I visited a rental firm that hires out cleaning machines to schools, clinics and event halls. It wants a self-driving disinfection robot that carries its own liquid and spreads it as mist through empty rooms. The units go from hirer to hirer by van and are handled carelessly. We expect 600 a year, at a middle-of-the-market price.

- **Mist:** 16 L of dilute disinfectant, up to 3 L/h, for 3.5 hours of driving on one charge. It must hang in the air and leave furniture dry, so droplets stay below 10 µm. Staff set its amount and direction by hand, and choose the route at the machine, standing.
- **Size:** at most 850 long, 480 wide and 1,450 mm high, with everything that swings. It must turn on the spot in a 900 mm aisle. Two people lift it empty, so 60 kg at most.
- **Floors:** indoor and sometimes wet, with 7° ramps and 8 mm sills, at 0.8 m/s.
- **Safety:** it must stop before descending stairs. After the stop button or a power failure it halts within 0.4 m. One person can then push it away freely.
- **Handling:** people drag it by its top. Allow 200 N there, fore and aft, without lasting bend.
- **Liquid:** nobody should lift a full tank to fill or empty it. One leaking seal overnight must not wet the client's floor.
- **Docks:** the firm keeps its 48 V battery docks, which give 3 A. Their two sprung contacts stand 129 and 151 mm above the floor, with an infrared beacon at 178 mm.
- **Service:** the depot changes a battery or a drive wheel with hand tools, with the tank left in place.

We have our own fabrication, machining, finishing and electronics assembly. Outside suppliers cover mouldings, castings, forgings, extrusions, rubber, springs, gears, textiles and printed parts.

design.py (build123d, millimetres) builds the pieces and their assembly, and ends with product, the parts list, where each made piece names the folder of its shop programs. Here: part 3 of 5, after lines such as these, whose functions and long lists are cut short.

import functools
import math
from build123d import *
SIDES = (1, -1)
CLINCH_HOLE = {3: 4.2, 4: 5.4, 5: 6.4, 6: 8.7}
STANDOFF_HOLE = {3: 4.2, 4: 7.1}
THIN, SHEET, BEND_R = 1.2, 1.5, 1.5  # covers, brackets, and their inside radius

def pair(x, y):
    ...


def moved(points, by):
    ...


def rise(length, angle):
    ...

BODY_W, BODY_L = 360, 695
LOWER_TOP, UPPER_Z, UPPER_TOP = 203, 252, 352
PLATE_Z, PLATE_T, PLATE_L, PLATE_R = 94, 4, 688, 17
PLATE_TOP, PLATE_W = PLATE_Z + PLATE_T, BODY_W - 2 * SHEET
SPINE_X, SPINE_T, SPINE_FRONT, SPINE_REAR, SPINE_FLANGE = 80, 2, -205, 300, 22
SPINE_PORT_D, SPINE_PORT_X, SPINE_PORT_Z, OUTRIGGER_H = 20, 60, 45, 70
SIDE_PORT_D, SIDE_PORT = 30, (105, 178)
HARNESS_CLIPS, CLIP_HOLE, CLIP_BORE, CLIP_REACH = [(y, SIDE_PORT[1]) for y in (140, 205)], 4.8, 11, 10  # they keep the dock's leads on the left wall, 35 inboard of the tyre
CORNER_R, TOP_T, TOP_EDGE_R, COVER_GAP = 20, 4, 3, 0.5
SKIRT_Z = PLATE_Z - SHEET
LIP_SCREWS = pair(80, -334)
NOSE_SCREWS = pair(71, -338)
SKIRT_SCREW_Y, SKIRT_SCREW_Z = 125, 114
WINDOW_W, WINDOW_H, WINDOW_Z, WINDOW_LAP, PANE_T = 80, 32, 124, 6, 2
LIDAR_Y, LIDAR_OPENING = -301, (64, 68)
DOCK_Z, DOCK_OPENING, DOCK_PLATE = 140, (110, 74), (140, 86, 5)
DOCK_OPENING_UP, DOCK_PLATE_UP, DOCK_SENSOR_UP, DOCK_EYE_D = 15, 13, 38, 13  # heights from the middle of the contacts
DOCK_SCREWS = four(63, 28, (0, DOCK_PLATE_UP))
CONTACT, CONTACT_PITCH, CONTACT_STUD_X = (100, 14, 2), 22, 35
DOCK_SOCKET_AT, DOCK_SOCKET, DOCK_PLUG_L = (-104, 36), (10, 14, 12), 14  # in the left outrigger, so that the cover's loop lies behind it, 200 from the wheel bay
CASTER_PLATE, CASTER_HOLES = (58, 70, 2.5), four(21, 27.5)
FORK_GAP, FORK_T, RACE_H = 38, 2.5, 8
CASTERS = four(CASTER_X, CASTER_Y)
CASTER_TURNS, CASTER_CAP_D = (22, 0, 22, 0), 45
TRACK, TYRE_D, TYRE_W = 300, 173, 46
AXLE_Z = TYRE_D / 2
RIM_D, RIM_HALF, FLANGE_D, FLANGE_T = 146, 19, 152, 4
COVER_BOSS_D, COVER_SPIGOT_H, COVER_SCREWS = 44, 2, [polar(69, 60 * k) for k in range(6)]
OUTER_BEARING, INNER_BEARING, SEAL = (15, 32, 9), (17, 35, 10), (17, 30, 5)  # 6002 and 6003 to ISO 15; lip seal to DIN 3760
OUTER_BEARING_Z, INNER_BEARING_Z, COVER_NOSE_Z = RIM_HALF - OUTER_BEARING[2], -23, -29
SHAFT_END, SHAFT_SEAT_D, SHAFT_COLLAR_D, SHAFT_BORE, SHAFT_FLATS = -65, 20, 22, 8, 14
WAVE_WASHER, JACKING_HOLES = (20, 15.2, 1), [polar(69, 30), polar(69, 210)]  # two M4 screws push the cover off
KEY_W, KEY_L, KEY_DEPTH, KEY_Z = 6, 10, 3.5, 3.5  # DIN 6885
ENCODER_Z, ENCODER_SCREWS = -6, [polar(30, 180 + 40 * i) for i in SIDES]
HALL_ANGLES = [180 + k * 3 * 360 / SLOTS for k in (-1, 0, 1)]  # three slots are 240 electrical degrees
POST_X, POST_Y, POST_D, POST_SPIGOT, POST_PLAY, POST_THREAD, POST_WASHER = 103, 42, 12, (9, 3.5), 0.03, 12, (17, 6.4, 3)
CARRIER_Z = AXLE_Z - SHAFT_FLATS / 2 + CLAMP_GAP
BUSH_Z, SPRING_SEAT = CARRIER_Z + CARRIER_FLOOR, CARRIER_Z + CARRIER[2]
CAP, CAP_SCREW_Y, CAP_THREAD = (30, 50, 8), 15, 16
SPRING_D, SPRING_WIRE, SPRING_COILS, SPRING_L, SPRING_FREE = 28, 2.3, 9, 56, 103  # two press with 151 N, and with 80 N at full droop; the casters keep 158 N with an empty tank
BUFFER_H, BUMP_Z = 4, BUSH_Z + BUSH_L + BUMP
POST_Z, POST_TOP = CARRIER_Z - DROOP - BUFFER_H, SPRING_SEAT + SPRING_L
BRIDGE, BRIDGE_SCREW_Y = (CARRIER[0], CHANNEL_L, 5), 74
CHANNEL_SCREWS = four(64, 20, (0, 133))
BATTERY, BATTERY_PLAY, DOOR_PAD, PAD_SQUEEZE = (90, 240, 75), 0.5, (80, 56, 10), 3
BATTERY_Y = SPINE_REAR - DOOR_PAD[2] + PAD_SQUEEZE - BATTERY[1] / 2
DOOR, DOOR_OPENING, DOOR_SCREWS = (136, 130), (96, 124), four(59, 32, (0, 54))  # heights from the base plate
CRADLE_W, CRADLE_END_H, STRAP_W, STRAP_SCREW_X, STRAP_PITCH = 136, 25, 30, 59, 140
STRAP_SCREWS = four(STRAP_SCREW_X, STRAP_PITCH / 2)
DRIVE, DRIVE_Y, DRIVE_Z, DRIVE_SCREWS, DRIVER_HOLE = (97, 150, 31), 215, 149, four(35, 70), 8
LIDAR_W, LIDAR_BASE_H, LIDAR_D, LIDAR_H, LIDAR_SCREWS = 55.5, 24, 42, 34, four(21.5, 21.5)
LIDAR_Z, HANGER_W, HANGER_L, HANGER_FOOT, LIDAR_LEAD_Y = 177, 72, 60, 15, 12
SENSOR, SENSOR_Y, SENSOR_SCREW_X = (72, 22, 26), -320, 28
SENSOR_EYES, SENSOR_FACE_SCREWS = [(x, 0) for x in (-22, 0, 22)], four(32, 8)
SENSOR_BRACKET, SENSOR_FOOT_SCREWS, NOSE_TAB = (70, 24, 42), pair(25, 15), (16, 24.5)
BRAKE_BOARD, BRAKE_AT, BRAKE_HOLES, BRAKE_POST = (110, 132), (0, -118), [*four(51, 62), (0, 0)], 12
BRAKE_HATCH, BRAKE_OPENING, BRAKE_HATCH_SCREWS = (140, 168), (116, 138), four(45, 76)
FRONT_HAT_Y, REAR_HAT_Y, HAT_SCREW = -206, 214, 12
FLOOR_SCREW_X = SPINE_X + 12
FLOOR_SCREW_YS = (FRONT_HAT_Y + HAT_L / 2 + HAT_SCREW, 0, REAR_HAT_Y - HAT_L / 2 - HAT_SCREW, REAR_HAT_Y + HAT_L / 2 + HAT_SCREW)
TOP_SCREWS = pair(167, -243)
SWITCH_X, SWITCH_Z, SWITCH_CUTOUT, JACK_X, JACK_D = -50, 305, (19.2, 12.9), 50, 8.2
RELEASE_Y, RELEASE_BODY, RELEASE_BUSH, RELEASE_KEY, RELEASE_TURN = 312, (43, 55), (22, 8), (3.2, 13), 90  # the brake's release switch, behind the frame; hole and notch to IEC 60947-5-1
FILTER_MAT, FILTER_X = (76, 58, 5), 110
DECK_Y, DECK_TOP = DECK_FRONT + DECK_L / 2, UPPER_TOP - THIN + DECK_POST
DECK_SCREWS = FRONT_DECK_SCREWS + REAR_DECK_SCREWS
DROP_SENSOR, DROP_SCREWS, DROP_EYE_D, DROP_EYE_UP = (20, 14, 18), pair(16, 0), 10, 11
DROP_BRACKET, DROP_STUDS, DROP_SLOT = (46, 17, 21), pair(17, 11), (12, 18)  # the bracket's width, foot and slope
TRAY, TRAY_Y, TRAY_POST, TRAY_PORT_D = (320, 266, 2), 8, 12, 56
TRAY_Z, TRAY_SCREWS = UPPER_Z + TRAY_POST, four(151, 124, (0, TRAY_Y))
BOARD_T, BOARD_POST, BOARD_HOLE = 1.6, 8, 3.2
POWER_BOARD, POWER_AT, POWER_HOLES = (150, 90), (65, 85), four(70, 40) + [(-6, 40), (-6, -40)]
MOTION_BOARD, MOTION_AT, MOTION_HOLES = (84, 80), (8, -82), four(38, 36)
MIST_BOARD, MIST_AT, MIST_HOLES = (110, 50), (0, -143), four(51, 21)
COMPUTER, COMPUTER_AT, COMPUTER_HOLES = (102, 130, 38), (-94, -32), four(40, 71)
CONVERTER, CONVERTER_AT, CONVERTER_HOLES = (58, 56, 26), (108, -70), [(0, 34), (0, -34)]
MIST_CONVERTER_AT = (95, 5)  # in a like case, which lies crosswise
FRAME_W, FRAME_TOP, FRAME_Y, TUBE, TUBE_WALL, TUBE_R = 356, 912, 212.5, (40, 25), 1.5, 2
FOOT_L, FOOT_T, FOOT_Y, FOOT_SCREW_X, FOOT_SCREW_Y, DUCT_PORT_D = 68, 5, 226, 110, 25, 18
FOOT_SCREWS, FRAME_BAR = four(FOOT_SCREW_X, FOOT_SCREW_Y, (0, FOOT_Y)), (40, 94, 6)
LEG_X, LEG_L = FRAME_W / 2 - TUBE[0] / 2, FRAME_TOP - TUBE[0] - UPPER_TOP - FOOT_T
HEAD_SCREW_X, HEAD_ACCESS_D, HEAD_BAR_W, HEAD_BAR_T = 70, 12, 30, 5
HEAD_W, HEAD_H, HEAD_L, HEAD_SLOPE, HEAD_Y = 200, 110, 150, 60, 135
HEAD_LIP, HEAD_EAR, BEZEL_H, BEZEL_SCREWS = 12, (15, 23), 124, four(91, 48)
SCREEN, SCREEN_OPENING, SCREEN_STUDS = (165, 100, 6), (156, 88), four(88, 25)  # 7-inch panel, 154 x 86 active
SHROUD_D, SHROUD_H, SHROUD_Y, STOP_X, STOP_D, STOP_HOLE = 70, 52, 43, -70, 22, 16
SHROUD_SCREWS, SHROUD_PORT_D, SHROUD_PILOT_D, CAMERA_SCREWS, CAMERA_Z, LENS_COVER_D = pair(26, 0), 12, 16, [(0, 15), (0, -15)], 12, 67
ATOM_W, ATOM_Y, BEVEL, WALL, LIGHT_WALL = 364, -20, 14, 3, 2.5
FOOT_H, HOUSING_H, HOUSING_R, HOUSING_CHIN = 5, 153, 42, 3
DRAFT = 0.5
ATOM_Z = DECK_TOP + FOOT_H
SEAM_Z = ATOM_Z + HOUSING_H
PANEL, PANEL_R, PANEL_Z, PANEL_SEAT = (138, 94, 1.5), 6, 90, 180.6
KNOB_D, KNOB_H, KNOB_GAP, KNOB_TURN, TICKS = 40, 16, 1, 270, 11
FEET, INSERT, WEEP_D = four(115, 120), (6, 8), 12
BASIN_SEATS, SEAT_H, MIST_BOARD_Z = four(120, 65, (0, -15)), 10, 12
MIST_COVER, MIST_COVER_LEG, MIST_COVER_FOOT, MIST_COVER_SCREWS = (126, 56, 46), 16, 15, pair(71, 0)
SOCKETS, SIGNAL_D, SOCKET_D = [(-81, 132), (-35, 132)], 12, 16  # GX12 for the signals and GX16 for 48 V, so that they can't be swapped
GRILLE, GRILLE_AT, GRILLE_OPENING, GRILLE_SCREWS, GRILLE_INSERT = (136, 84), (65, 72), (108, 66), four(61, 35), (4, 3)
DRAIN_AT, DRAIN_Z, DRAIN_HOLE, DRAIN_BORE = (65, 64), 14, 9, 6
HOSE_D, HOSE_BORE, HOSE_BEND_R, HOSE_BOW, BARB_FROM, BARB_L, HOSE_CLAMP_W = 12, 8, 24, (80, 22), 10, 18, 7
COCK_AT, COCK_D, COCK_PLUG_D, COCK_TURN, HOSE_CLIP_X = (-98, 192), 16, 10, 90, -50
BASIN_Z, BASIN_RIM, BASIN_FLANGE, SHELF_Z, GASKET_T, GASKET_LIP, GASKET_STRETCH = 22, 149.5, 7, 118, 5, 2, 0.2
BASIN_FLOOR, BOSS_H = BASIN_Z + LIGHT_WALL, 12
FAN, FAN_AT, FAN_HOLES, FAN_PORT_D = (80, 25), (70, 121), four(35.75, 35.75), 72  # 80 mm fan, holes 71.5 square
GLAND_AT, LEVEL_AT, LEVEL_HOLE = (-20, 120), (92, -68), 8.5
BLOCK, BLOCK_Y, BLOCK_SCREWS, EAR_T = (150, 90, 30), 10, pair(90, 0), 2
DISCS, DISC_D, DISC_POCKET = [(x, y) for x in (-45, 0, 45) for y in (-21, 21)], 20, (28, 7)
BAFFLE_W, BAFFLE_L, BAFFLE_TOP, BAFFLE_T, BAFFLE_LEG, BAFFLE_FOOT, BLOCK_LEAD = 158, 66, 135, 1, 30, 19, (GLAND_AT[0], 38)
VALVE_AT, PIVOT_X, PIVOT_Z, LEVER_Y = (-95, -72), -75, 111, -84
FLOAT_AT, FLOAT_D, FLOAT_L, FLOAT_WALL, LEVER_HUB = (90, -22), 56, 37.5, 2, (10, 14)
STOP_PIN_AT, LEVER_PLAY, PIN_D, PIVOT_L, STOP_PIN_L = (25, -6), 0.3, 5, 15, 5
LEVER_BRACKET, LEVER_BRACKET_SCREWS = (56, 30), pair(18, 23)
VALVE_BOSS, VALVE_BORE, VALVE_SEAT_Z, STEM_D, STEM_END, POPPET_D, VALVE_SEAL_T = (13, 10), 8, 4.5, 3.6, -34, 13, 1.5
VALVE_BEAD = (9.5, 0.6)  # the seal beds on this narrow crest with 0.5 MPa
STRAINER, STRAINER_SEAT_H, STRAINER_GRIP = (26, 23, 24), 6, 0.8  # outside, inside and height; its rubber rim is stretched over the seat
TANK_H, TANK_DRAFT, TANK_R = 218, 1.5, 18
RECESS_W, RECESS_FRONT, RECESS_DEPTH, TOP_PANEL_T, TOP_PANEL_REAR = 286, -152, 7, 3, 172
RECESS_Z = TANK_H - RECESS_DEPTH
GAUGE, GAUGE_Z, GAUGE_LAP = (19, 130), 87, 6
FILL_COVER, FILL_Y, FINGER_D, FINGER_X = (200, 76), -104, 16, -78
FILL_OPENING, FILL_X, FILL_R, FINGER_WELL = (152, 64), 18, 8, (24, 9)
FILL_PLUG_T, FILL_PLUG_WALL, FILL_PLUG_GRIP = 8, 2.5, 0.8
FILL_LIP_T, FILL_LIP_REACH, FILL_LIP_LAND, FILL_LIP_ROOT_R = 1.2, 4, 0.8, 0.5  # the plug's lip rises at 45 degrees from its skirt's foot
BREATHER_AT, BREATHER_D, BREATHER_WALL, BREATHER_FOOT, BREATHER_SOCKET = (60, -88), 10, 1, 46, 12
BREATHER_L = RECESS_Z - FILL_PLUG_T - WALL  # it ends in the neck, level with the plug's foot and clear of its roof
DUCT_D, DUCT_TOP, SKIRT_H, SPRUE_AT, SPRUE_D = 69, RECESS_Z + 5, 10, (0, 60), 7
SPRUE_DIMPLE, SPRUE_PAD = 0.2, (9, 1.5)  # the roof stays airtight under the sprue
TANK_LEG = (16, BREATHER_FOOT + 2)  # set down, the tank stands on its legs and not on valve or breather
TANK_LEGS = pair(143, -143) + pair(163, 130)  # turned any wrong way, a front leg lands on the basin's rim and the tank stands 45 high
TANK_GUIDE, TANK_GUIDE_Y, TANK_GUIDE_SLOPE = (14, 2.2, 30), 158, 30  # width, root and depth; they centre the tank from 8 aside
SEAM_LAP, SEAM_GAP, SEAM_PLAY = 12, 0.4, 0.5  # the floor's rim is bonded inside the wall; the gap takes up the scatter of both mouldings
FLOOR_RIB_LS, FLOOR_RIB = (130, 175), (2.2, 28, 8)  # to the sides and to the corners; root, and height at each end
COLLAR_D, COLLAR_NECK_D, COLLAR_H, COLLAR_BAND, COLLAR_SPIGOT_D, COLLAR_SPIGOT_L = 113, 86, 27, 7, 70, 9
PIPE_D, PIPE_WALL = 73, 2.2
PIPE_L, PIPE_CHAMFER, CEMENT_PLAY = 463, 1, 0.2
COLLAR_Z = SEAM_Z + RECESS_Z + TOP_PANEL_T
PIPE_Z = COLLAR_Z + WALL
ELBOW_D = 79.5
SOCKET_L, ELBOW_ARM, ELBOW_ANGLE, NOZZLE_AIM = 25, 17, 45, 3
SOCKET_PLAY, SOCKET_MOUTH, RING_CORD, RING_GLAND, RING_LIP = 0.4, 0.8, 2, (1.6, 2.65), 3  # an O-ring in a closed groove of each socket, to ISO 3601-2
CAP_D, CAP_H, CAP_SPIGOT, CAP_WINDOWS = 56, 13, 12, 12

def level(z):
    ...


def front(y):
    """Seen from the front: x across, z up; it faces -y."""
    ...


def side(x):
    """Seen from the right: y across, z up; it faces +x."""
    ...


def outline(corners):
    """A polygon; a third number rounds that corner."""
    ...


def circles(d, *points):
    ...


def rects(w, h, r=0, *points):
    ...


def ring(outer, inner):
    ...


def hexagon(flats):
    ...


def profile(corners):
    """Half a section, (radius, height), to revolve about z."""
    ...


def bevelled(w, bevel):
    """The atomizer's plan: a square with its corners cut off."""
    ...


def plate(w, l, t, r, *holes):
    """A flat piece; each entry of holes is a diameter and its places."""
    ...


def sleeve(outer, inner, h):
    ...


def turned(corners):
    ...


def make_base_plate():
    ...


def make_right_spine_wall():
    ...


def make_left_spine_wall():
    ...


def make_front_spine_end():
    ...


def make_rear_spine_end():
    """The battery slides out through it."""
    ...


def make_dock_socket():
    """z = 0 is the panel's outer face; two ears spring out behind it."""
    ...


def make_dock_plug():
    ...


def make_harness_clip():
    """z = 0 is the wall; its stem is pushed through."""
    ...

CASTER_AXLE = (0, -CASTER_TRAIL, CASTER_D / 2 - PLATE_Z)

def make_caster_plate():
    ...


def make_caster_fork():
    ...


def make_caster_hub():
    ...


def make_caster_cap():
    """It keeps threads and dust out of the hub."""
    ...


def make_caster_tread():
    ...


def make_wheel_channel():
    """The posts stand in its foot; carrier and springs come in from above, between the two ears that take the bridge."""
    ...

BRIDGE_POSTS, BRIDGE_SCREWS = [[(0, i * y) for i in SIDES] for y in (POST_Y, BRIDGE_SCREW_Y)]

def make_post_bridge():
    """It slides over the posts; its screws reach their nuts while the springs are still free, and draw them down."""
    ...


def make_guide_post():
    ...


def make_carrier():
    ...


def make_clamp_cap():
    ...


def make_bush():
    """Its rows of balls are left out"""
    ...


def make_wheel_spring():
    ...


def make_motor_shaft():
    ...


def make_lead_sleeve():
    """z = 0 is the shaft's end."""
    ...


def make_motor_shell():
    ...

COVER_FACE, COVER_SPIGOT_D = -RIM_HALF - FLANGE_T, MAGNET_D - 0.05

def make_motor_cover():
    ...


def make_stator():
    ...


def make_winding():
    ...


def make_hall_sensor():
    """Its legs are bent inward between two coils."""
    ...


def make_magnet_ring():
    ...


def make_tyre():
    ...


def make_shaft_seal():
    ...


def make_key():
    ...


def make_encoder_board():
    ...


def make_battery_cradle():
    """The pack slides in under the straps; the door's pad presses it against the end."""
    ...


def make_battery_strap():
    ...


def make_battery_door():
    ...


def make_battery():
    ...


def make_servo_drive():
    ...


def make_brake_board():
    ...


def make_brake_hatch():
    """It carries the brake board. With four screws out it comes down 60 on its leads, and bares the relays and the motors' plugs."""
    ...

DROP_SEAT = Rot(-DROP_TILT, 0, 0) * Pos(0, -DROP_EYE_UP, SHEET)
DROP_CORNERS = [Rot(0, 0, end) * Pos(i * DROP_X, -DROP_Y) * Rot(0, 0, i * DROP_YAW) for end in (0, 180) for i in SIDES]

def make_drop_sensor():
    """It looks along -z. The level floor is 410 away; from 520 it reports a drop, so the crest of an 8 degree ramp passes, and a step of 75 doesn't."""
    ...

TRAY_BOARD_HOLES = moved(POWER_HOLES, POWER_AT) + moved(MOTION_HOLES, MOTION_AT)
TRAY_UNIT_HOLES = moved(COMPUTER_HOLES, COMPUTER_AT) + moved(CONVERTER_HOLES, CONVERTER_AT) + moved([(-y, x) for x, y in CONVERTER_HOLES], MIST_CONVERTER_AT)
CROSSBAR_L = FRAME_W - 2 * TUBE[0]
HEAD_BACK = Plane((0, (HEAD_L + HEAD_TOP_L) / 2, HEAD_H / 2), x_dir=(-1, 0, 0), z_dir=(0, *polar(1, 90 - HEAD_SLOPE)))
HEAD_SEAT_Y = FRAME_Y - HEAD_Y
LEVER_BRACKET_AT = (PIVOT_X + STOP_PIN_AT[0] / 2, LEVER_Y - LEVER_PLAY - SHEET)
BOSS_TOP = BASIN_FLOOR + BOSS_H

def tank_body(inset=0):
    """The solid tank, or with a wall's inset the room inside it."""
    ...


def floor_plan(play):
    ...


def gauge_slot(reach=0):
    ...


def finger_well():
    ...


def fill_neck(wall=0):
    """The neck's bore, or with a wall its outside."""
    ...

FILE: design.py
SPRUE_POINT = SPRUE_DIMPLE + rise(SPRUE_D / 2, 31)


def make_tank_shell():
    top = level(RECESS_Z)
    with BuildPart() as p:
        add(tank_body())
        add(tank_body(WALL), mode=Mode.SUBTRACT)
        extrude(floor_plan(0), WALL, mode=Mode.SUBTRACT)
        extrude(top * circles(COLLAR_SPIGOT_D + 0.4), -WALL, mode=Mode.SUBTRACT)
        add(fill_neck(LIGHT_WALL))
        add(fill_neck(), mode=Mode.SUBTRACT)
        extrude(top * circles(FINGER_WELL[0] + 2 * LIGHT_WALL, (FINGER_X, FILL_Y)), -FINGER_WELL[1] - LIGHT_WALL, taper=5)
        add(finger_well(), mode=Mode.SUBTRACT)
        extrude(level(RECESS_Z - WALL) * circles(SPRUE_PAD[0], SPRUE_AT), -SPRUE_PAD[1], taper=45)
        with Locations((*SPRUE_AT, RECESS_Z)):
            add(turned([(0, -SPRUE_POINT), (SPRUE_D / 2, -SPRUE_DIMPLE), (SPRUE_D / 2, 0), (0, 0)]), mode=Mode.SUBTRACT)
        add(gauge_slot(), mode=Mode.SUBTRACT)
    return p.part


def duct_radius(z):
    return DUCT_D / 2 - rise(z, DRAFT)


def floor_rib(length):
    """It ends short of the wall, so that the tank drains."""
    t, high, low = FLOOR_RIB
    section = lambda h: outline([(-t / 2, WALL), (t / 2, WALL), (t / 2 - rise(h, DRAFT), WALL + h), (rise(h, DRAFT) - t / 2, WALL + h)])
    with BuildPart() as p:
        loft([side(DUCT_D / 2 - 1.5) * section(high), side(DUCT_D / 2 + length) * section(low), side(DUCT_D / 2 + length + 4) * section(0.5)], ruled=True)
    return p.part


def valve_bead():
    d, w = VALVE_BEAD
    with BuildPart() as p:
        revolve(Plane.XZ * rects(w, 4 * w, w, (d / 2, VALVE_SEAT_Z - 2 * w)), Axis.Z)
    return p.part


def strainer_seat():
    """A ring, slit so that the tank drains."""
    with BuildPart() as p:
        extrude(circles(STRAINER[1] + STRAINER_GRIP), STRAINER_SEAT_H, taper=DRAFT)
        extrude(circles(STRAINER[1] - 4), STRAINER_SEAT_H, taper=-1, mode=Mode.SUBTRACT)
        extrude(level(STRAINER_SEAT_H) * rects(STRAINER[0], 3), -STRAINER_SEAT_H, taper=2, mode=Mode.SUBTRACT)
    return p.part


SKIRT_W, SKIRT_BEVEL, SKIRT_DRAFT = ATOM_W - 2 * WALL - 1, BEVEL - 0.6 * WALL, 2


def tank_guide():
    """A fin that slopes up to the skirt's edge."""
    w, t, h = TANK_GUIDE
    edge = SKIRT_W / 2 - rise(SKIRT_H, SKIRT_DRAFT) - 0.05

    def section(depth):
        inner, outer = edge - w + rise(depth, 1), edge - rise(max(0, depth - SKIRT_H), TANK_GUIDE_SLOPE)
        return level(-depth) * rects(outer - inner, t - 2 * rise(depth, DRAFT), 0, ((inner + outer) / 2, 0))

    with BuildPart() as p:
        loft([section(0), section(SKIRT_H), section(h)], ruled=True)
    return p.part


def make_tank_floor():
    lap = lambda inset: level(WALL) * bevelled(ATOM_W - 2 * inset, BEVEL - 0.6 * inset)
    lap_inset = WALL + rise(WALL, TANK_DRAFT) + SEAM_GAP
    with BuildPart() as p:
        extrude(floor_plan(SEAM_PLAY), WALL)
        extrude(lap(lap_inset), SEAM_LAP, taper=TANK_DRAFT)
        extrude(lap(lap_inset + LIGHT_WALL), SEAM_LAP, taper=-1, mode=Mode.SUBTRACT)
        extrude(bevelled(SKIRT_W, SKIRT_BEVEL), -SKIRT_H, taper=SKIRT_DRAFT)
        extrude(level(-SKIRT_H) * bevelled(SKIRT_W - 4, SKIRT_BEVEL - 1), SKIRT_H, taper=SKIRT_DRAFT, mode=Mode.SUBTRACT)
        with PolarLocations(0, 4):
            with Locations((0, TANK_GUIDE_Y), (0, -TANK_GUIDE_Y)):
                add(tank_guide())
        revolve(profile([(0, 1), (duct_radius(1), 1), (duct_radius(DUCT_TOP), DUCT_TOP), (0, DUCT_TOP)]), Axis.Z)
        revolve(profile([(0, 0), (duct_radius(0) - LIGHT_WALL, 0), (duct_radius(DUCT_TOP) - LIGHT_WALL, DUCT_TOP), (0, DUCT_TOP)]), Axis.Z, mode=Mode.SUBTRACT)
        for length, start in zip(FLOOR_RIB_LS, (0, 45)):
            with PolarLocations(0, 4, start):
                add(floor_rib(length))
        extrude(circles(TANK_LEG[0], *TANK_LEGS), -TANK_LEG[1], taper=DRAFT)
        extrude(circles(TANK_LEG[0] - 4.8, *TANK_LEGS), -TANK_LEG[1], taper=-DRAFT, mode=Mode.SUBTRACT)
        extrude(circles(BREATHER_D + 3, BREATHER_AT), -BREATHER_FOOT, taper=DRAFT)
        extrude(level(WALL) * circles(BREATHER_D + 5, BREATHER_AT), BREATHER_SOCKET, taper=1)
        extrude(level(WALL) * circles(BREATHER_D + CEMENT_PLAY, BREATHER_AT), BREATHER_SOCKET, taper=-DRAFT, mode=Mode.SUBTRACT)
        extrude(level(WALL) * circles(BREATHER_D - 2 * BREATHER_WALL, BREATHER_AT), -WALL - BREATHER_FOOT, taper=-DRAFT, mode=Mode.SUBTRACT)
        with Locations((*VALVE_AT, WALL)):
            add(strainer_seat())
        extrude(circles(VALVE_BOSS[0], VALVE_AT), -VALVE_BOSS[1], taper=1)
        extrude(circles(VALVE_BOSS[0] - 2, VALVE_AT), VALVE_SEAT_Z - VALVE_BEAD[1])
        with Locations(VALVE_AT):
            add(valve_bead())
        extrude(level(-VALVE_BOSS[1]) * circles(VALVE_BORE, VALVE_AT), VALVE_BOSS[1] + VALVE_SEAT_Z, taper=DRAFT, mode=Mode.SUBTRACT)
        with BuildSketch(level(WALL)):  # three ribs guide the stem and seat the spring
            with Locations(VALVE_AT):
                with PolarLocations(STEM_D / 2 + 0.15, 3):
                    Rectangle(3, 1.6, align=(Align.MIN, Align.CENTER))
        extrude(amount=-WALL - VALVE_BOSS[1], taper=DRAFT)
    return p.part


def make_breather():
    return sleeve(BREATHER_D, BREATHER_D - 2 * BREATHER_WALL, BREATHER_L)


def make_level_window():
    """z = 0 is the tank's outside; the flange lies inside the wall."""
    with BuildPart() as p:
        extrude(level(-WALL) * rects(GAUGE[0] + 2 * GAUGE_LAP, GAUGE[1] + 2 * GAUGE_LAP, GAUGE[0]), -2)
        extrude(level(-WALL) * rects(*GAUGE, GAUGE[0]), WALL)
        extrude(level(-WALL - 2) * rects(GAUGE[0] - 4, GAUGE[1] - 4, GAUGE[0]), WALL, mode=Mode.SUBTRACT)
    return p.part


def make_top_panel():
    x, y = RECESS_W / 2 - 0.3, RECESS_FRONT + 0.3
    with BuildPart() as p:
        extrude(outline([(-x, TOP_PANEL_REAR, 2), (-x, y, 6), (x, y, 6), (x, TOP_PANEL_REAR, 2)]), TOP_PANEL_T)
        extrude(circles(COLLAR_SPIGOT_D + 0.4), TOP_PANEL_T, mode=Mode.SUBTRACT)
        extrude(rects(FILL_COVER[0] + 0.8, FILL_COVER[1] + 0.8, 12.4, (0, FILL_Y)), TOP_PANEL_T, mode=Mode.SUBTRACT)
    return p.part


def make_fill_cover():
    """A finger hooks under it in the tank's well."""
    return plate(*FILL_COVER, TOP_PANEL_T, 12, (FINGER_D, [(FINGER_X, 0)]))


FILL_LIP_H, FILL_SKIRT_GAP = FILL_LIP_REACH + FILL_LIP_LAND, FILL_LIP_REACH - FILL_PLUG_GRIP


def fill_plan(inset):
    return rects(FILL_OPENING[0] - 2 * inset, FILL_OPENING[1] - 2 * inset, FILL_R - inset)


def make_fill_plug():
    """A closed cap that shuts the neck airtight. Its lip's slope leads it in, and suction in the tank presses the lip harder on the neck."""
    skirt, tip, root = -FILL_SKIRT_GAP, FILL_PLUG_GRIP, FILL_LIP_T * math.sqrt(2)
    rim = [(skirt - FILL_PLUG_WALL, 0), (skirt, 0), (tip, FILL_LIP_REACH), (tip, FILL_LIP_H), (skirt + FILL_LIP_H - root, FILL_LIP_H),
           (skirt, root, FILL_LIP_ROOT_R), (skirt, FILL_PLUG_T), (skirt - FILL_PLUG_WALL, FILL_PLUG_T)]
    with BuildPart() as p:
        sweep(front(0) * Pos(FILL_OPENING[0] / 2, 0) * outline(rim), fill_plan(0).wire())
        extrude(level(FILL_PLUG_T) * fill_plan(FILL_SKIRT_GAP), -FILL_PLUG_WALL)
        fillet(p.edges().filter_by(Plane.XY).group_by(Axis.Z)[-2], 1)
    return p.part


# Mist pipe

SOCKET_R, GLAND_R = (PIPE_D + SOCKET_PLAY) / 2, PIPE_D / 2 + RING_GLAND[0]
RING_DEPTH = RING_LIP + RING_GLAND[1] / 2  # from a socket's mouth to the middle of its O-ring


def socket_wall(seat, mouth):
    r = SOCKET_R + rise(mouth - seat, DRAFT)
    return [(SOCKET_R, seat), (r, mouth - SOCKET_MOUTH), (r + SOCKET_MOUTH, mouth)]


def grooved(blank, mouth):
    with BuildPart() as p:
        add(blank)
        extrude(level(mouth - RING_DEPTH) * circles(2 * GLAND_R), RING_GLAND[1] / 2, both=True, mode=Mode.SUBTRACT)
    return p.part


def collar_blank():
    r, neck, spigot, w = COLLAR_D / 2, COLLAR_NECK_D / 2, COLLAR_SPIGOT_D / 2, LIGHT_WALL
    duct = lambda z: duct_radius(RECESS_Z + TOP_PANEL_T + z) + CEMENT_PLAY / 2
    return turned([(r - w, 0), (r, 0), (r - 0.5, COLLAR_BAND, 5), (neck, COLLAR_H, 3), *socket_wall(WALL, COLLAR_H)[::-1],
                   (duct(WALL), WALL), (duct(-COLLAR_SPIGOT_L), -COLLAR_SPIGOT_L), (spigot - 0.2, -COLLAR_SPIGOT_L), (spigot, 0.5),
                   (SOCKET_R + WALL - 0.2, 0.5), (SOCKET_R + WALL + 0.1, COLLAR_H - w), (neck - 1.4, COLLAR_H - w), (r - 0.5 - w, COLLAR_BAND - 0.8)])


def make_collar():
    """It is cemented onto the duct and the top panel; the pipe pushes into it."""
    return grooved(collar_blank(), COLLAR_H)


def make_mist_pipe():
    with BuildPart() as p:
        extrude(ring(PIPE_D, PIPE_D - 2 * PIPE_WALL), PIPE_L)
        chamfer(p.edges().filter_by(GeomType.CIRCLE).group_by(SortBy.RADIUS)[-1], PIPE_CHAMFER)
    return p.part


ELBOW_BORE, ELBOW_L = PIPE_D / 2 - LIGHT_WALL, ELBOW_ARM + SOCKET_L
MITRE = Plane(Rot(0, ELBOW_ANGLE / 2, 0))


def elbow_body(corners):
    """One leg, along z from where the two axes cross; a ball rounds the outside of the bend."""
    with BuildPart() as p:
        revolve(profile([(0, 0), *corners, (0, ELBOW_L)]), Axis.Z)
        Sphere(corners[0][0], arc_size2=0, align=None)
        split(bisect_by=MITRE, keep=Keep.TOP)
    return p.part


def elbow_room():
    return elbow_body([(ELBOW_BORE, 0), (ELBOW_BORE + rise(ELBOW_ARM, 1), ELBOW_ARM), *socket_wall(ELBOW_ARM, ELBOW_L)])


def elbow_blank():
    r = PIPE_D / 2
    with BuildPart() as p:
        add(elbow_body([(r, 0), (r, ELBOW_ARM - 1.8), (ELBOW_D / 2, ELBOW_ARM - 0.3), (ELBOW_D / 2, ELBOW_L)]))
        add(elbow_room(), mode=Mode.SUBTRACT)
    return p.part


def make_elbow_half():
    # Two halves are welded at the mitre, as no core draws on a slant
    return grooved(elbow_blank(), ELBOW_L)


CAP_RIM, CAP_INNER, CAP_FLANGE = PIPE_D / 2, ELBOW_BORE + 0.5, 1.5
CAP_ROOM = [(0, CAP_H - 2), (CAP_D / 2 - 1.5, CAP_H - 2), (CAP_INNER - rise(CAP_SPIGOT, 1), 1), (CAP_INNER, -CAP_SPIGOT)]


def make_nozzle_cap():
    """z = 0 is the elbow's mouth; the mist leaves through the windows round the crown."""
    with BuildPart() as p:
        revolve(profile([*CAP_ROOM, (CAP_RIM - 0.5, -CAP_SPIGOT), (CAP_RIM - rise(CAP_SPIGOT, DRAFT), 1 - CAP_SPIGOT), (CAP_RIM, 0), (ELBOW_D / 2, 0), (ELBOW_D / 2, CAP_FLANGE),
                         (CAP_RIM, CAP_FLANGE + 0.5), (CAP_D / 2 + 1, CAP_H, 1.5), (0, CAP_H)]), Axis.Z)
        with BuildSketch(level(2.5)):
            with PolarLocations(0, CAP_WINDOWS):
                Polygon((CAP_D / 2 - 0.5, -5), (PIPE_D / 2 + 2, -7), (PIPE_D / 2 + 2, 7), (CAP_D / 2 - 0.5, 5), align=None)
        extrude(amount=CAP_H, taper=-2, mode=Mode.SUBTRACT)
    return p.part


# Standard parts

HEADS = {"ISO4762": {3: (5.5, 3), 4: (7, 4), 5: (8.5, 5), 6: (10, 6)}, "ISO7380": {3: (5.7, 1.65), 4: (7.6, 2.2), 5: (9.5, 2.75), 6: (10.5, 3.3)}, "TAPPING": {2.9: (5.5, 2.4), 4.2: (8, 3.5)}}
KEYS = {"ISO4762": {3: 2.5, 4: 3, 5: 4, 6: 5}, "ISO7380": {3: 2, 4: 2.5, 5: 3, 6: 4}}
CLINCH_BODY = {3: (6.3, 1.5), 4: (7.9, 2), 5: (8.7, 2), 6: (11, 4)}
NUTS, LOCK_NUT_H = {3: (5.5, 2.4), 4: (7, 3.2), 6: (10, 5.2), 8: (13, 6.8)}, {6: 7, 8: 9.2}


@functools.cache
def screw(kind, d, length):
    r, (head, h) = d / 2, HEADS[kind][d]
    point = [(0.1 * d, -length), (r, 0.8 * d - length)] if kind == "TAPPING" else [(0.38 * d, -length), (r, 0.12 * d - length)]
    crown = [(head / 2, 0.9 * h), (head / 2 - 0.1 * h, h)] if kind == "ISO4762" else [(head / 2, 0.2 * h), (0.42 * head, 0.6 * h), (0.27 * head, h)]
    with BuildPart() as p:
        revolve(profile([(0, -length), *point, (r, 0), (head / 2, 0), *crown, (0, h)]), Axis.Z)
        if kind in KEYS:
            extrude(level(h) * hexagon(KEYS[kind][d]), -0.55 * h, mode=Mode.SUBTRACT)
        else:
            extrude(level(h) * rects(0.4 * head, 0.1 * head), -0.5 * h, mode=Mode.SUBTRACT)
            extrude(level(h) * rects(0.1 * head, 0.4 * head), -0.5 * h, mode=Mode.SUBTRACT)
    return p.part


def nut(d, flats=None, h=None):
    flats, h = (flats, h) if flats else NUTS[d]
    with BuildPart() as p:
        extrude(hexagon(flats), h)
        extrude(circles(d), h, mode=Mode.SUBTRACT)
    return p.part


def make_axle_bolt():
    with BuildPart() as p:
        extrude(hexagon(13), 5.3)
        extrude(circles(8), -55)
    return p.part


def lock_nut(d):
    (flats, h), top = NUTS[d], LOCK_NUT_H[d]
    with BuildPart() as p:
        add(nut(d))
        revolve(profile([(d / 2, h), (0.47 * flats, h), (0.4 * flats, top), (d / 2, top)]), Axis.Z)
    return p.part


def set_screw(d, length):
    with BuildPart() as p:
        revolve(profile([(0, -length), (0.38 * d, -length), (d / 2, 0.12 * d - length), (d / 2, 0), (0, 0)]), Axis.Z)
        extrude(hexagon(d / 2), -2, mode=Mode.SUBTRACT)
    return p.part


def dowel(d, length):
    return turned([(0, 0), (0.4 * d, 0), (d / 2, 0.1 * d), (d / 2, length - 0.1 * d), (0.4 * d, length), (0, length)])


def clinch_nut(d):
    body, h = CLINCH_BODY[d]
    return turned([(d / 2, -0.9), (CLINCH_HOLE[d] / 2, -0.9), (CLINCH_HOLE[d] / 2, 0), (body / 2, 0), (body / 2, h), (d / 2, h)])


def standoff(d, length):
    return sleeve(STANDOFF_HOLE[d], d, length)


def stud(d, length):
    return turned([(0, 0), (d / 2, 0), (d / 2, length - 0.12 * d), (0.38 * d, length), (0, length)])


def bearing(sizes):
    """The inner ring, and the outer ring with its balls and seals."""
    bore, outer, w = sizes
    split_d = bore + 0.32 * (outer - bore)
    return sleeve(split_d, bore, w), sleeve(outer, split_d + 0.4, w)


def grommet(hole, t, bore, lip=3):
    """z = 0 to t is the sheet."""
    r = hole / 2
    return turned([(bore / 2, -2), (r + lip, -2), (r + lip, 0), (r, 0), (r, t), (r + lip, t), (r + lip, t + 2), (bore / 2, t + 2)])


def o_ring(inner, outer, cord):
    """It lies midway between the two diameters that squeeze it."""
    with BuildPart() as p:
        Torus((inner + outer) / 4, cord / 2)
    return p.part


def cable_bush(length):
    r = DUCT_PORT_D / 2
    return turned([(r - 1, -1.5), (r + 1.5, -1.5), (r + 1.5, 0), (r + 0.3, 0), (r + 0.3, 4), (r - 0.2, 5), (r - 0.2, length), (r - 1, length)])


def insert(d, outer, length):
    return turned([(d / 2, 0), (outer / 2, 0), (outer / 2, -length), (d / 2, -length)])


def make_gland():
    with BuildPart() as p:
        revolve(profile([(2.5, -8), (6, -8), (6, 5.5), (8.4, 5.5), (8.4, 16), (6, 22), (2.5, 22)]), Axis.Z)
        extrude(hexagon(15), 3.5)
        extrude(circles(5), 3.5, mode=Mode.SUBTRACT)
    return p.part


def make_power_switch():
    with BuildPart() as p:
        extrude(rects(21, 15, 1), 2)
        extrude(rects(19, 12.7), -11)
        extrude(level(-11) * rects(0.8, 4.8, 0, *pair(3.5, 0)), -6.1)
        extrude(front(0) * outline([(-8.3, 2), (8.3, 2), (8.3, 5), (0, 3), (-8.3, 2.8)]), 5, both=True)
    return p.part


def make_release_switch():
    """z = 0 is the panel's inner face."""
    with BuildPart() as p:
        extrude(rects(RELEASE_BODY[0], RELEASE_BODY[0], 6), -RELEASE_BODY[1])
        extrude(circles(RELEASE_BUSH[0]), RELEASE_BUSH[1])
        extrude(rects(RELEASE_KEY[0] - 0.3, RELEASE_KEY[1] - 0.6, 0, (0, -RELEASE_KEY[1] / 2)), THIN - 0.2)
        extrude(circles(8.05), RELEASE_BUSH[1], mode=Mode.SUBTRACT)
    return p.part


def make_release_knob():
    d, h = RELEASE_BUSH
    with BuildPart() as p:
        revolve(profile([(0, 0), (4, 0), (4, h + 0.5), (d / 2 - 1, h + 0.5), (d / 2 - 1, h + 4), (0, h + 4)]), Axis.Z)
        extrude(level(h + 4) * rects(6, d - 3, 2), 14)
    return p.part


def make_charging_socket():
    return turned([(0, -13), (3.25, -13), (3.25, -8), (4, -8), (4, 0), (5, 0), (5, 2), (2.8, 2), (2.8, -7), (1, -7), (1, 0), (0, 0)])


# Places

FLIP = Rot(180, 0, 0)


def spots(frame, points, z=0, flip=False):
    """A place at each point of a frame or plane, z along its normal."""
    frame = frame.location if isinstance(frame, Plane) else frame
    return [frame * Pos(x, y, z) * (FLIP if flip else Pos()) for x, y in points]


def each(frames, *places):
    return [frame * place for frame in frames for place in places]


def point(place, x=0, y=0, z=0):
    return [round(v, 3) for v in (place * Pos(x, y, z)).position]


def normal(place, way=1):
    return [round(way * v, 4) + 0 for v in Plane(place).z_dir]


HERE = Pos()
HALVES = [HERE, Rot(0, 0, 180)]  # right and left, or front and rear
ON_PLATE, ON_FLOOR, ON_TRAY = Pos(0, 0, PLATE_TOP), Pos(0, 0, UPPER_Z + SHEET), Pos(0, 0, TRAY_Z + TRAY[2])
UNDER_HATS = Pos(0, 0, UPPER_TOP - THIN - SHEET)

REAR_END, FRONT_END = [Pos(0, y, PLATE_TOP) * turn * Rot(90, 0, 0) for y, turn in ((SPINE_REAR, HERE), (SPINE_FRONT, HALVES[1]))]
SIDE_GROMMETS = [Pos(x, *SIDE_PORT) * Rot(0, -90, 0) for x in (SPINE_X, SPINE_T - SPINE_X)]
DOOR_NUTS, DOOR_BOLTS = spots(REAR_END, DOOR_SCREWS, SPINE_T), spots(REAR_END, DOOR_SCREWS, -SHEET, True)
CHANNEL_NUTS = each(HALVES, *spots(side(SPINE_X - SPINE_T), CHANNEL_SCREWS, flip=True))
CHANNEL_BOLTS = each(HALVES, *spots(side(SPINE_X + PLATE_T), CHANNEL_SCREWS))
FLOOR_NUTS = [s for y in FLOOR_SCREW_YS for s in spots(HERE, pair(FLOOR_SCREW_X, y), UPPER_Z - SPINE_T, True)]
FLOOR_BOLTS = [s for y in FLOOR_SCREW_YS for s in spots(ON_FLOOR, pair(FLOOR_SCREW_X, y), SHEET if y else 0)]

CASTER_PLATES = spots(HERE, CASTERS, PLATE_Z)
CASTER_FORKS = [place * Rot(0, 0, turn) for place, turn in zip(CASTER_PLATES, CASTER_TURNS)]
CASTER_WHEELS = each(CASTER_FORKS, Pos(*CASTER_AXLE) * Rot(0, 90, 0))
CASTER_BOLTS = each(CASTER_PLATES, *spots(HERE, CASTER_HOLES, PLATE_T))
CASTER_NUTS = each(CASTER_PLATES, *spots(HERE, CASTER_HOLES, -CASTER_PLATE[2], True))
AXLE_BOLTS = each(CASTER_WHEELS, FLIP * Pos(0, 0, FORK_GAP / 2 + FORK_T))
AXLE_NUTS = each(CASTER_WHEELS, Pos(0, 0, FORK_GAP / 2 + FORK_T))

POSTS = each(HALVES, Pos(POST_X, POST_Y), Pos(POST_X, -POST_Y))
POST_WASHERS = each(POSTS, Pos(0, 0, POST_Z - PLATE_T) * FLIP)
POST_BOLTS, BRIDGES = each(POST_WASHERS, Pos(0, 0, POST_WASHER[2])), each(HALVES, Pos(POST_X, 0, POST_TOP))
BRIDGE_BOLTS, BRIDGE_NUTS = each(BRIDGES, *spots(HERE, BRIDGE_SCREWS, BRIDGE[2])), each(BRIDGES, *spots(HERE, BRIDGE_SCREWS, -PLATE_T, True))
CAP_Z = AXLE_Z - SHAFT_FLATS / 2 - CAP[2]
CAP_BOLTS = each(HALVES, *spots(HERE, [(POST_X, CAP_SCREW_Y), (POST_X, -CAP_SCREW_Y)], CAP_Z, True))
MOTORS = each(HALVES, Pos(TRACK / 2, 0, AXLE_Z) * Rot(0, 90, 0))
COVER_BOLTS = each(MOTORS, *spots(HERE, COVER_SCREWS, COVER_FACE, True))
ENCODER_BOLTS = each(MOTORS, *spots(HERE, ENCODER_SCREWS, ENCODER_Z - BOARD_T, True))

BATTERY_AT, DRIVE_AT = Pos(0, BATTERY_Y, PLATE_TOP + SHEET), Plane((SPINE_X, DRIVE_Y, DRIVE_Z), x_dir=(0, 0, 1), z_dir=(1, 0, 0)).location

LIDAR_AT, SENSOR_AT = Pos(0, LIDAR_Y, LIDAR_Z), Pos(0, SENSOR_Y, WINDOW_Z)
STRAP_BOLTS, DRIVE_BOLTS, DRIVE_NUTS = spots(BATTERY_AT, STRAP_SCREWS, SHEET), spots(DRIVE_AT, DRIVE_SCREWS, 3), spots(DRIVE_AT, DRIVE_SCREWS, -SPINE_T, True)
BRACKET_BOLTS = spots(ON_PLATE, moved(SENSOR_FOOT_SCREWS, (0, SENSOR_Y)), SHEET)
SENSOR_BOLTS = spots(front(SENSOR_Y + SHEET), pair(SENSOR_SCREW_X, WINDOW_Z), flip=True)
LIDAR_NUTS, LIDAR_BOLTS = spots(LIDAR_AT, LIDAR_SCREWS, -SHEET, True), spots(LIDAR_AT, LIDAR_SCREWS, LIDAR_BASE_H - 2)
NOSE_NUTS, NOSE_BOLTS = spots(HERE, NOSE_SCREWS, LOWER_TOP - TOP_T - SHEET, True), spots(HERE, NOSE_SCREWS, LOWER_TOP)
DROP_BRACKETS = each([ON_FLOOR], *DROP_CORNERS)
DROPS, DROP_FEET = each(DROP_BRACKETS, DROP_SEAT), each(DROP_BRACKETS, *spots(HERE, DROP_STUDS))
DROP_BOLTS, DROP_NUTS = each(DROPS, *spots(HERE, DROP_SCREWS, 2)), each(DROPS, *spots(HERE, DROP_SCREWS, -SHEET, True))
HATCH_AT = Pos(*BRAKE_AT, PLATE_Z - SHEET)
BRAKE, HATCH_BOLTS = HATCH_AT * Pos(0, 0, BRAKE_POST), spots(HATCH_AT, BRAKE_HATCH_SCREWS, flip=True)
BRAKE_POSTS, BRAKE_BOLTS = spots(BRAKE, BRAKE_HOLES, -BRAKE_POST), spots(BRAKE, BRAKE_HOLES, BOARD_T)
SKIRT_BOLTS = each(HALVES, *spots(HERE, LIP_SCREWS, SKIRT_Z, True), *spots(side(BODY_W / 2), [(-SKIRT_SCREW_Y, SKIRT_SCREW_Z)]), *spots(side(-BODY_W / 2), [(-SKIRT_SCREW_Y, SKIRT_SCREW_Z)], flip=True))

DOCK = Pos(0, BODY_L / 2 - SHEET, DOCK_Z) * Rot(90, 0, 0)  # the inside of the rear skirt, facing forward
CONTACTS = spots(DOCK, [(0, i * CONTACT_PITCH / 2) for i in SIDES], -CONTACT[2])
CONTACT_STUDS = each(CONTACTS, *spots(HERE, pair(CONTACT_STUD_X, 0)))
DOCK_JOINT, WALL_CLIPS = REAR_END * Pos(*DOCK_SOCKET_AT) * Rot(0, 180, 0), spots(side(-SPINE_X), HARNESS_CLIPS, flip=True)
DOCK_BOLTS, DOCK_SENSOR_BOLTS = spots(DOCK, DOCK_SCREWS, -SHEET, True), spots(DOCK, moved(SENSOR_FACE_SCREWS, (0, DOCK_SENSOR_UP)), flip=True)
REAR_SENSOR_AT = Pos(0, BODY_L / 2 - SHEET - DOCK_PLATE[2] - SENSOR[1], DOCK_Z + DOCK_SENSOR_UP) * HALVES[1]
DOCK_NUTS = each(CONTACT_STUDS, Pos(0, 0, CONTACT[2] + DOCK_PLATE[2])) + spots(DOCK, DOCK_SCREWS, DOCK_PLATE[2])
LUGS = each(CONTACT_STUDS[1::2], Pos(0, 0, CONTACT[2] + DOCK_PLATE[2] + NUTS[4][1]))

COVER_NUTS, TOP_BOLTS = spots(UNDER_HATS, TOP_SCREWS, flip=True), spots(HERE, TOP_SCREWS, UPPER_TOP)
DECK_POSTS, DECK_BOLTS = spots(UNDER_HATS, DECK_SCREWS), spots(HERE, DECK_SCREWS, DECK_TOP)
FRAME_BARS, FOOT_BOLTS = spots(UNDER_HATS, pair(FOOT_SCREW_X, REAR_HAT_Y), -FRAME_BAR[2]), spots(HERE, FOOT_SCREWS, UPPER_TOP + FOOT_T)
TRAY_POSTS, TRAY_BOLTS = spots(HERE, TRAY_SCREWS, UPPER_Z), spots(ON_TRAY, TRAY_SCREWS)
BOARD_Z = TRAY_Z + BOARD_POST
BOARD_POSTS, BOARD_BOLTS = spots(HERE, TRAY_BOARD_HOLES, TRAY_Z), spots(HERE, TRAY_BOARD_HOLES, BOARD_Z + BOARD_T)
UNIT_NUTS, UNIT_BOLTS = spots(HERE, TRAY_UNIT_HOLES, TRAY_Z, True), spots(ON_TRAY, TRAY_UNIT_HOLES, 2)
POWER, MOTION, NAVIGATOR, SUPPLY = Pos(*POWER_AT, BOARD_Z), Pos(*MOTION_AT, BOARD_Z), ON_TRAY * Pos(*COMPUTER_AT), ON_TRAY * Pos(*CONVERTER_AT)
MIST_SUPPLY = ON_TRAY * Pos(*MIST_CONVERTER_AT) * Rot(0, 0, 90)
SWITCH_AT, JACK_AT = [Pos(x, BODY_L / 2, SWITCH_Z) * Rot(-90, 0, 0) for x in (SWITCH_X, JACK_X)]
RELEASE_AT, FILTERS = Pos(0, RELEASE_Y, UPPER_TOP - THIN), [Pos(i * FILTER_X, BODY_L / 2 - THIN, SWITCH_Z) * Rot(-90, 0, 0) for i in SIDES]

LEGS = spots(HERE, [(x, FRAME_Y) for x in (LEG_X, 0, -LEG_X)], UPPER_TOP + FOOT_T)
FRAME_CORNERS = [Pos(0, FRAME_Y) * half * Pos(CROSSBAR_L / 2, TUBE[1] / 2, FRAME_TOP - TUBE[0]) * Rot(90, 0, 0) for half in HALVES]
HEAD = Pos(0, HEAD_Y, FRAME_TOP)
CHEEKS = [HEAD * side(x).location for x in (HEAD_W / 2 - THIN, -HEAD_W / 2)]
BEZEL, SHROUD, STOP = HEAD * HEAD_BACK.location, HEAD * Pos(0, SHROUD_Y, HEAD_H), HEAD * Pos(STOP_X, SHROUD_Y, HEAD_H)
HEAD_BAR, HEAD_BOLTS = HEAD * Pos(0, HEAD_SEAT_Y, THIN), spots(HEAD, pair(HEAD_SCREW_X, HEAD_SEAT_Y), -TUBE_WALL, True)
SHELL_NUTS = spots(BEZEL, BEZEL_SCREWS, -THIN, True) + spots(SHROUD, SHROUD_SCREWS, -THIN, True)
BEZEL_BOLTS, SHROUD_BOLTS = spots(BEZEL, BEZEL_SCREWS, THIN), spots(SHROUD, SHROUD_SCREWS, LIGHT_WALL)
BEZEL_STUDS, SCREEN_NUTS = spots(BEZEL, SCREEN_STUDS, THIN, True), spots(BEZEL, SCREEN_STUDS, -SHEET, True)
CAMERA_BOLTS = spots(SHROUD, CAMERA_SCREWS, CAMERA_Z + BOARD_T)

ATOM, TANK = Pos(0, ATOM_Y, ATOM_Z), Pos(0, ATOM_Y, SEAM_Z)
INSERTS, ATOM_BOLTS = spots(ATOM, FEET, -FOOT_H, True), spots(ATOM, FEET, -FOOT_H - SHEET, True)
CONTROLS = ATOM * Pos(0, -PANEL_SEAT, PANEL_Z) * Rot(90, 0, 0)
KNOB = CONTROLS * Pos(0, 0, PANEL[2] + KNOB_GAP)
GRILLE_SEAT = ATOM * Pos(0, ATOM_W / 2, HOUSING_H) * Rot(-DRAFT, 0, 0) * Pos(GRILLE_AT[0], 0, GRILLE_AT[1] - HOUSING_H) * Rot(-90, 0, 0)
GRILLE_BOLTS, GRILLE_NUTS = spots(GRILLE_SEAT, GRILLE_SCREWS, LIGHT_WALL), spots(GRILLE_SEAT, GRILLE_SCREWS, 0)
SIGNAL_AT, SOCKET_AT = ATOM_SOCKETS = spots(ATOM, SOCKETS)
MIST = ATOM * Pos(*MIST_AT, MIST_BOARD_Z)
MIST_COVER_BOLTS = spots(MIST, MIST_COVER_SCREWS, SHEET)
MIST_BOLTS, BASIN_BOLTS = spots(MIST, MIST_HOLES, BOARD_T), spots(ATOM, BASIN_SEATS, SEAT_H - WALL, True)
FAN_SEAT, GLAND_SEAT = ATOM * Pos(*FAN_AT, SHELF_Z - LIGHT_WALL), ATOM * Pos(*GLAND_AT, SHELF_Z - LIGHT_WALL) * FLIP
FAN_BOLTS, LEVEL_SEAT = spots(FAN_SEAT, FAN_HOLES, -FAN[1], True), ATOM * Pos(*LEVEL_AT, BASIN_FLOOR)
BLOCK_SEAT = ATOM * Pos(0, BLOCK_Y, BASIN_FLOOR)
DISC_SEATS, BLOCK_BOLTS = spots(BLOCK_SEAT, DISCS, BLOCK[2] - DISC_POCKET[1]), spots(BLOCK_SEAT, BLOCK_SCREWS, BOSS_H + EAR_T + BAFFLE_T)
NIPPLE = ATOM * Pos(*DRAIN_AT, DRAIN_Z)
COCK, HOSE_CLIP = [ATOM * Pos(x, COCK_AT[1], DRAIN_Z) * Rot(0, 0, -90) for x in (COCK_AT[0], HOSE_CLIP_X)]
HOSE_CLAMPS = each([NIPPLE, COCK], Pos(0, BARB_FROM + 2 + HOSE_CLAMP_W / 2))
LEVER = ATOM * Pos(PIVOT_X, LEVER_Y, PIVOT_Z) * Rot(-90, 0, 0)
LEVER_PINS = spots(LEVER, [(0, 0), (STOP_PIN_AT[0], -STOP_PIN_AT[1])], -LEVER_PLAY)
LEVER_BRACKET_BOLTS = spots(ATOM, moved(LEVER_BRACKET_SCREWS, LEVER_BRACKET_AT), BOSS_TOP + SHEET)
PIN_BOLTS = [*each(LEVER_PINS, Pos(0, 0, -SHEET) * FLIP), LEVER_PINS[0] * Pos(0, 0, PIVOT_L + 0.5)]
FLOAT = LEVER * Pos(FLOAT_AT[0], -FLOAT_AT[1])
VALVE = TANK * Pos(*VALVE_AT)
ELBOW = Pos(0, ATOM_Y, PIPE_Z + PIPE_L + ELBOW_ARM) * Rot(0, 0, NOZZLE_AIM)
ELBOW_HALVES = [ELBOW * FLIP, ELBOW * Rot(0, -ELBOW_ANGLE, 0)]
NOZZLE = ELBOW_HALVES[1] * Pos(0, 0, ELBOW_L)
SOCKET_RINGS = [*each(ELBOW_HALVES, Pos(0, 0, ELBOW_L - RING_DEPTH)), Pos(0, ATOM_Y, COLLAR_Z + COLLAR_H - RING_DEPTH)]


# Words for the product

def copies(piece, numbers):
    """Names of copies: so many, one for each place, or those of a range."""
    count = numbers if isinstance(numbers, int) else len(numbers)
    return [f"{piece}-{k}" for k in (numbers if isinstance(numbers, range) else range(1, count + 1))]


def share(piece, count, k):
    """The copies that belong to the k-th of several like units, counted from 1."""
    return copies(piece, range((k - 1) * count + 1, k * count + 1))


def put(names, way=None, travel=60, **more):
    return {"put": [names] if isinstance(names, str) else names, **({"from": list(way), "travel": travel} if way else {}), **more}


def driven(piece, places, travel=30, way=1, only=None):
    """Steps that bring fasteners in along their own axes."""
    steps = {}
    for k, place in enumerate(places, 1):
        if only is None or f"{piece}-{k}" in only:
            steps.setdefault(tuple(normal(place, way)), []).append(f"{piece}-{k}")
    return [put(names, axis, travel) for axis, names in steps.items()]


def group(name, *steps):
    return {"group": name, "steps": list(steps)}


def joined(how, names, *hosts):
    """Each copy to its host; the hosts share the copies evenly."""
    return [[name, hosts[k * len(hosts) // len(names)], how] for k, name in enumerate(names)]


def made(material, finish, **more):
    return {"material": material, "finish": finish, **more}


def bought(name, finish=None, material=None, grams=None, **more):
    return {"bought": name, **{k: v for k, v in (("finish", finish), ("material", material), ("grams", grams)) if v}, **more}


def thread(male, d, pitch, start, end):
    return {"male": male, "d": d, "pitch": pitch, "from": list(start), "to": list(end)}


def lead(d, colour, *corners, on="frame", first=None):
    """A cable along straight runs between corners, bent to four diameters; its first run may be on another body."""
    corners = [Vector(*c) for c in corners]
    ways = [(b - a).normalized() for a, b in zip(corners, corners[1:])]
    stations = [(corners[0], ways[0])]
    for k, (a, b) in enumerate(zip(ways, ways[1:]), 1):
        room = min((corners[k] - corners[j]).length / (1.05 if j in (0, len(ways)) else 2.05) for j in (k - 1, k + 1))
        back = min(rise(4 * d, a.get_angle(b) / 2), room)
        stations += [(corners[k] - a * back, a), (corners[k] + b * back, b)]
    stations.append((corners[-1], ways[-1]))
    return {"d": d, "finish": f"{colour} rubber", "through": [[first if first and k < 2 else on, [round(v, 2) for v in at], [round(v, 3) for v in way]] for k, (at, way) in enumerate(stations)]}


def arch(a, b, z):
    """Up from one plug, across at height z, and down to another."""
    return [a, (*a[:2], z), (*b[:2], z), b]


if __name__ == "__main__":
    outer_in, outer_out = bearing(OUTER_BEARING)
    inner_in, inner_out = bearing(INNER_BEARING)
    button = functools.partial(screw, "ISO7380")
    cap = functools.partial(screw, "ISO4762")
    tapping = functools.partial(screw, "TAPPING")
    many = lambda piece, places: [place * piece for place in places]
    along = lambda places, z: each(places, Pos(0, 0, z))

    assembly = Compound(children=[
        Pos(0, 0, PLATE_Z) * make_base_plate(),  # Base plate-1
        ON_PLATE * make_right_spine_wall(),  # Right spine wall-1
        ON_PLATE * make_left_spine_wall(),  # Left spine wall-1
        FRONT_END * make_front_spine_end(),  # Front spine end-1
        REAR_END * make_rear_spine_end(),  # Rear spine end-1
        FRONT_END * Pos(SPINE_PORT_X, SPINE_PORT_Z) * grommet(SPINE_PORT_D, SPINE_T, 15),  # Spine grommet-1
        *many(grommet(SIDE_PORT_D, SPINE_T, 25), SIDE_GROMMETS),  # Side grommet
        *many(make_harness_clip(), WALL_CLIPS),  # Harness clip
        DOCK_JOINT * make_dock_socket(),  # Dock socket-1
        DOCK_JOINT * make_dock_plug(),  # Dock plug-1
        *many(clinch_nut(4), DOOR_NUTS),  # Door nut
        *many(clinch_nut(4), DRIVE_NUTS),  # Drive nut
        *many(clinch_nut(6), CHANNEL_NUTS),  # Channel nut
        *many(clinch_nut(5), FLOOR_NUTS),  # Floor nut
        *many(standoff(3, BRAKE_POST), BRAKE_POSTS),  # Brake board standoff
        *many(make_caster_plate(), CASTER_PLATES),  # Caster plate
        *many(make_caster_fork(), CASTER_FORKS),  # Caster fork
        *many(make_caster_hub(), CASTER_WHEELS),  # Caster hub
        *many(make_caster_cap(), each(CASTER_WHEELS, HERE, FLIP)),  # Caster cap
        *many(make_caster_tread(), CASTER_WHEELS),  # Caster tread
        *many(make_axle_bolt(), AXLE_BOLTS),  # Axle bolt
        *many(lock_nut(8), AXLE_NUTS),  # Axle nut
        *many(button(6, 16), CASTER_BOLTS),  # Caster screw
        *many(lock_nut(6), CASTER_NUTS),  # Caster nut
        *many(make_wheel_channel(), each(HALVES, Pos(SPINE_X, 0, AXLE_Z))),  # Wheel channel
        *many(button(6, 12), CHANNEL_BOLTS),  # Channel screw
        *many(make_guide_post(), along(POSTS, POST_Z)),  # Guide post
        *many(sleeve(*POST_WASHER), POST_WASHERS),  # Post washer
        *many(button(6, 12), POST_BOLTS),  # Post screw
        *many(make_post_bridge(), BRIDGES),  # Post bridge
        *many(clinch_nut(6), BRIDGE_NUTS),  # Bridge nut
        *many(button(6, 40), BRIDGE_BOLTS),  # Bridge screw
        *many(sleeve(SPRING_D, POST_D - 0.5, BUFFER_H), along(POSTS, POST_Z)),  # Droop buffer
        *many(sleeve(20, POST_D - 0.5, POST_TOP - BUMP_Z), along(POSTS, BUMP_Z)),  # Bump washer
        *many(make_wheel_spring(), along(POSTS, SPRING_SEAT)),  # Wheel spring
        *many(make_carrier(), each(HALVES, Pos(POST_X, 0, CARRIER_Z))),  # Carrier
        *many(make_bush(), along(POSTS, BUSH_Z)),  # Bush
        *many(make_clamp_cap(), each(HALVES, Pos(POST_X, 0, CAP_Z))),  # Clamp cap
        *many(cap(6, 20), CAP_BOLTS),  # Cap screw
        *many(make_motor_shaft(), MOTORS),  # Motor shaft
        *many(make_lead_sleeve(), along(MOTORS, SHAFT_END)),  # Lead sleeve
        *many(make_key(), each(MOTORS, Pos(KEY_DEPTH - SHAFT_SEAT_D / 2, 0, KEY_Z))),  # Stator key
        *many(make_stator(), MOTORS),  # Stator
        *many(make_winding(), MOTORS),  # Winding
        *many(make_hall_sensor(), each(MOTORS, *[Rot(0, 0, angle) for angle in HALL_ANGLES])),  # Hall sensor
        *many(make_encoder_board(), along(MOTORS, ENCODER_Z)),  # Encoder board
        *many(button(3, 6), ENCODER_BOLTS),  # Encoder screw
        *many(make_motor_shell(), MOTORS),  # Motor shell
        *many(make_magnet_ring(), MOTORS),  # Magnet ring
        *many(make_tyre(), MOTORS),  # Tyre
        *many(make_motor_cover(), MOTORS),  # Motor cover
        *many(button(4, 10), COVER_BOLTS),  # Motor cover screw
        *many(sleeve(52, COVER_BOSS_D + 0.05, 7), along(MOTORS, COVER_SPIGOT_H - RIM_HALF)),  # Encoder ring
        *many(make_shaft_seal(), along(MOTORS, COVER_NOSE_Z + 0.5)),  # Shaft seal
        *many(sleeve(*WAVE_WASHER), along(MOTORS, OUTER_BEARING_Z - WAVE_WASHER[2])),  # Wave washer
        *many(outer_in, along(MOTORS, OUTER_BEARING_Z)),  # Shell bearing inner
        *many(outer_out, along(MOTORS, OUTER_BEARING_Z)),  # Shell bearing outer
        *many(inner_in, along(MOTORS, INNER_BEARING_Z)),  # Cover bearing inner
        *many(inner_out, along(MOTORS, INNER_BEARING_Z)),  # Cover bearing outer
        Pos(0, BATTERY_Y, PLATE_TOP) * make_battery_cradle(),  # Battery cradle-1
        BATTERY_AT * make_battery(),  # Battery-1
        *many(make_battery_strap(), spots(BATTERY_AT, [(0, i * STRAP_PITCH / 2) for i in SIDES])),  # Battery strap
        *many(button(4, 8), STRAP_BOLTS),  # Strap screw
        REAR_END * Pos(0, 0, -SHEET) * make_battery_door(),  # Battery door-1
        REAR_END * Pos(0, SHEET + BATTERY[2] / 2) * plate(*DOOR_PAD, 0),  # Door pad-1
        *many(button(4, 6), DOOR_BOLTS),  # Door screw
        DRIVE_AT * make_servo_drive(),  # Servo drive-1
        *many(button(4, 8), DRIVE_BOLTS),  # Drive screw
        HATCH_AT * make_brake_hatch(),  # Brake hatch-1

        *many(button(4, 6), HATCH_BOLTS),  # Hatch screw
        BRAKE * make_brake_board(),  # Brake board-1
        *many(button(3, 6), BRAKE_BOLTS),  # Brake board screw
        *many(make_drop_sensor(), DROPS),  # Drop sensor
        *many(button(3, 6), DROP_BOLTS),  # Drop sensor screw
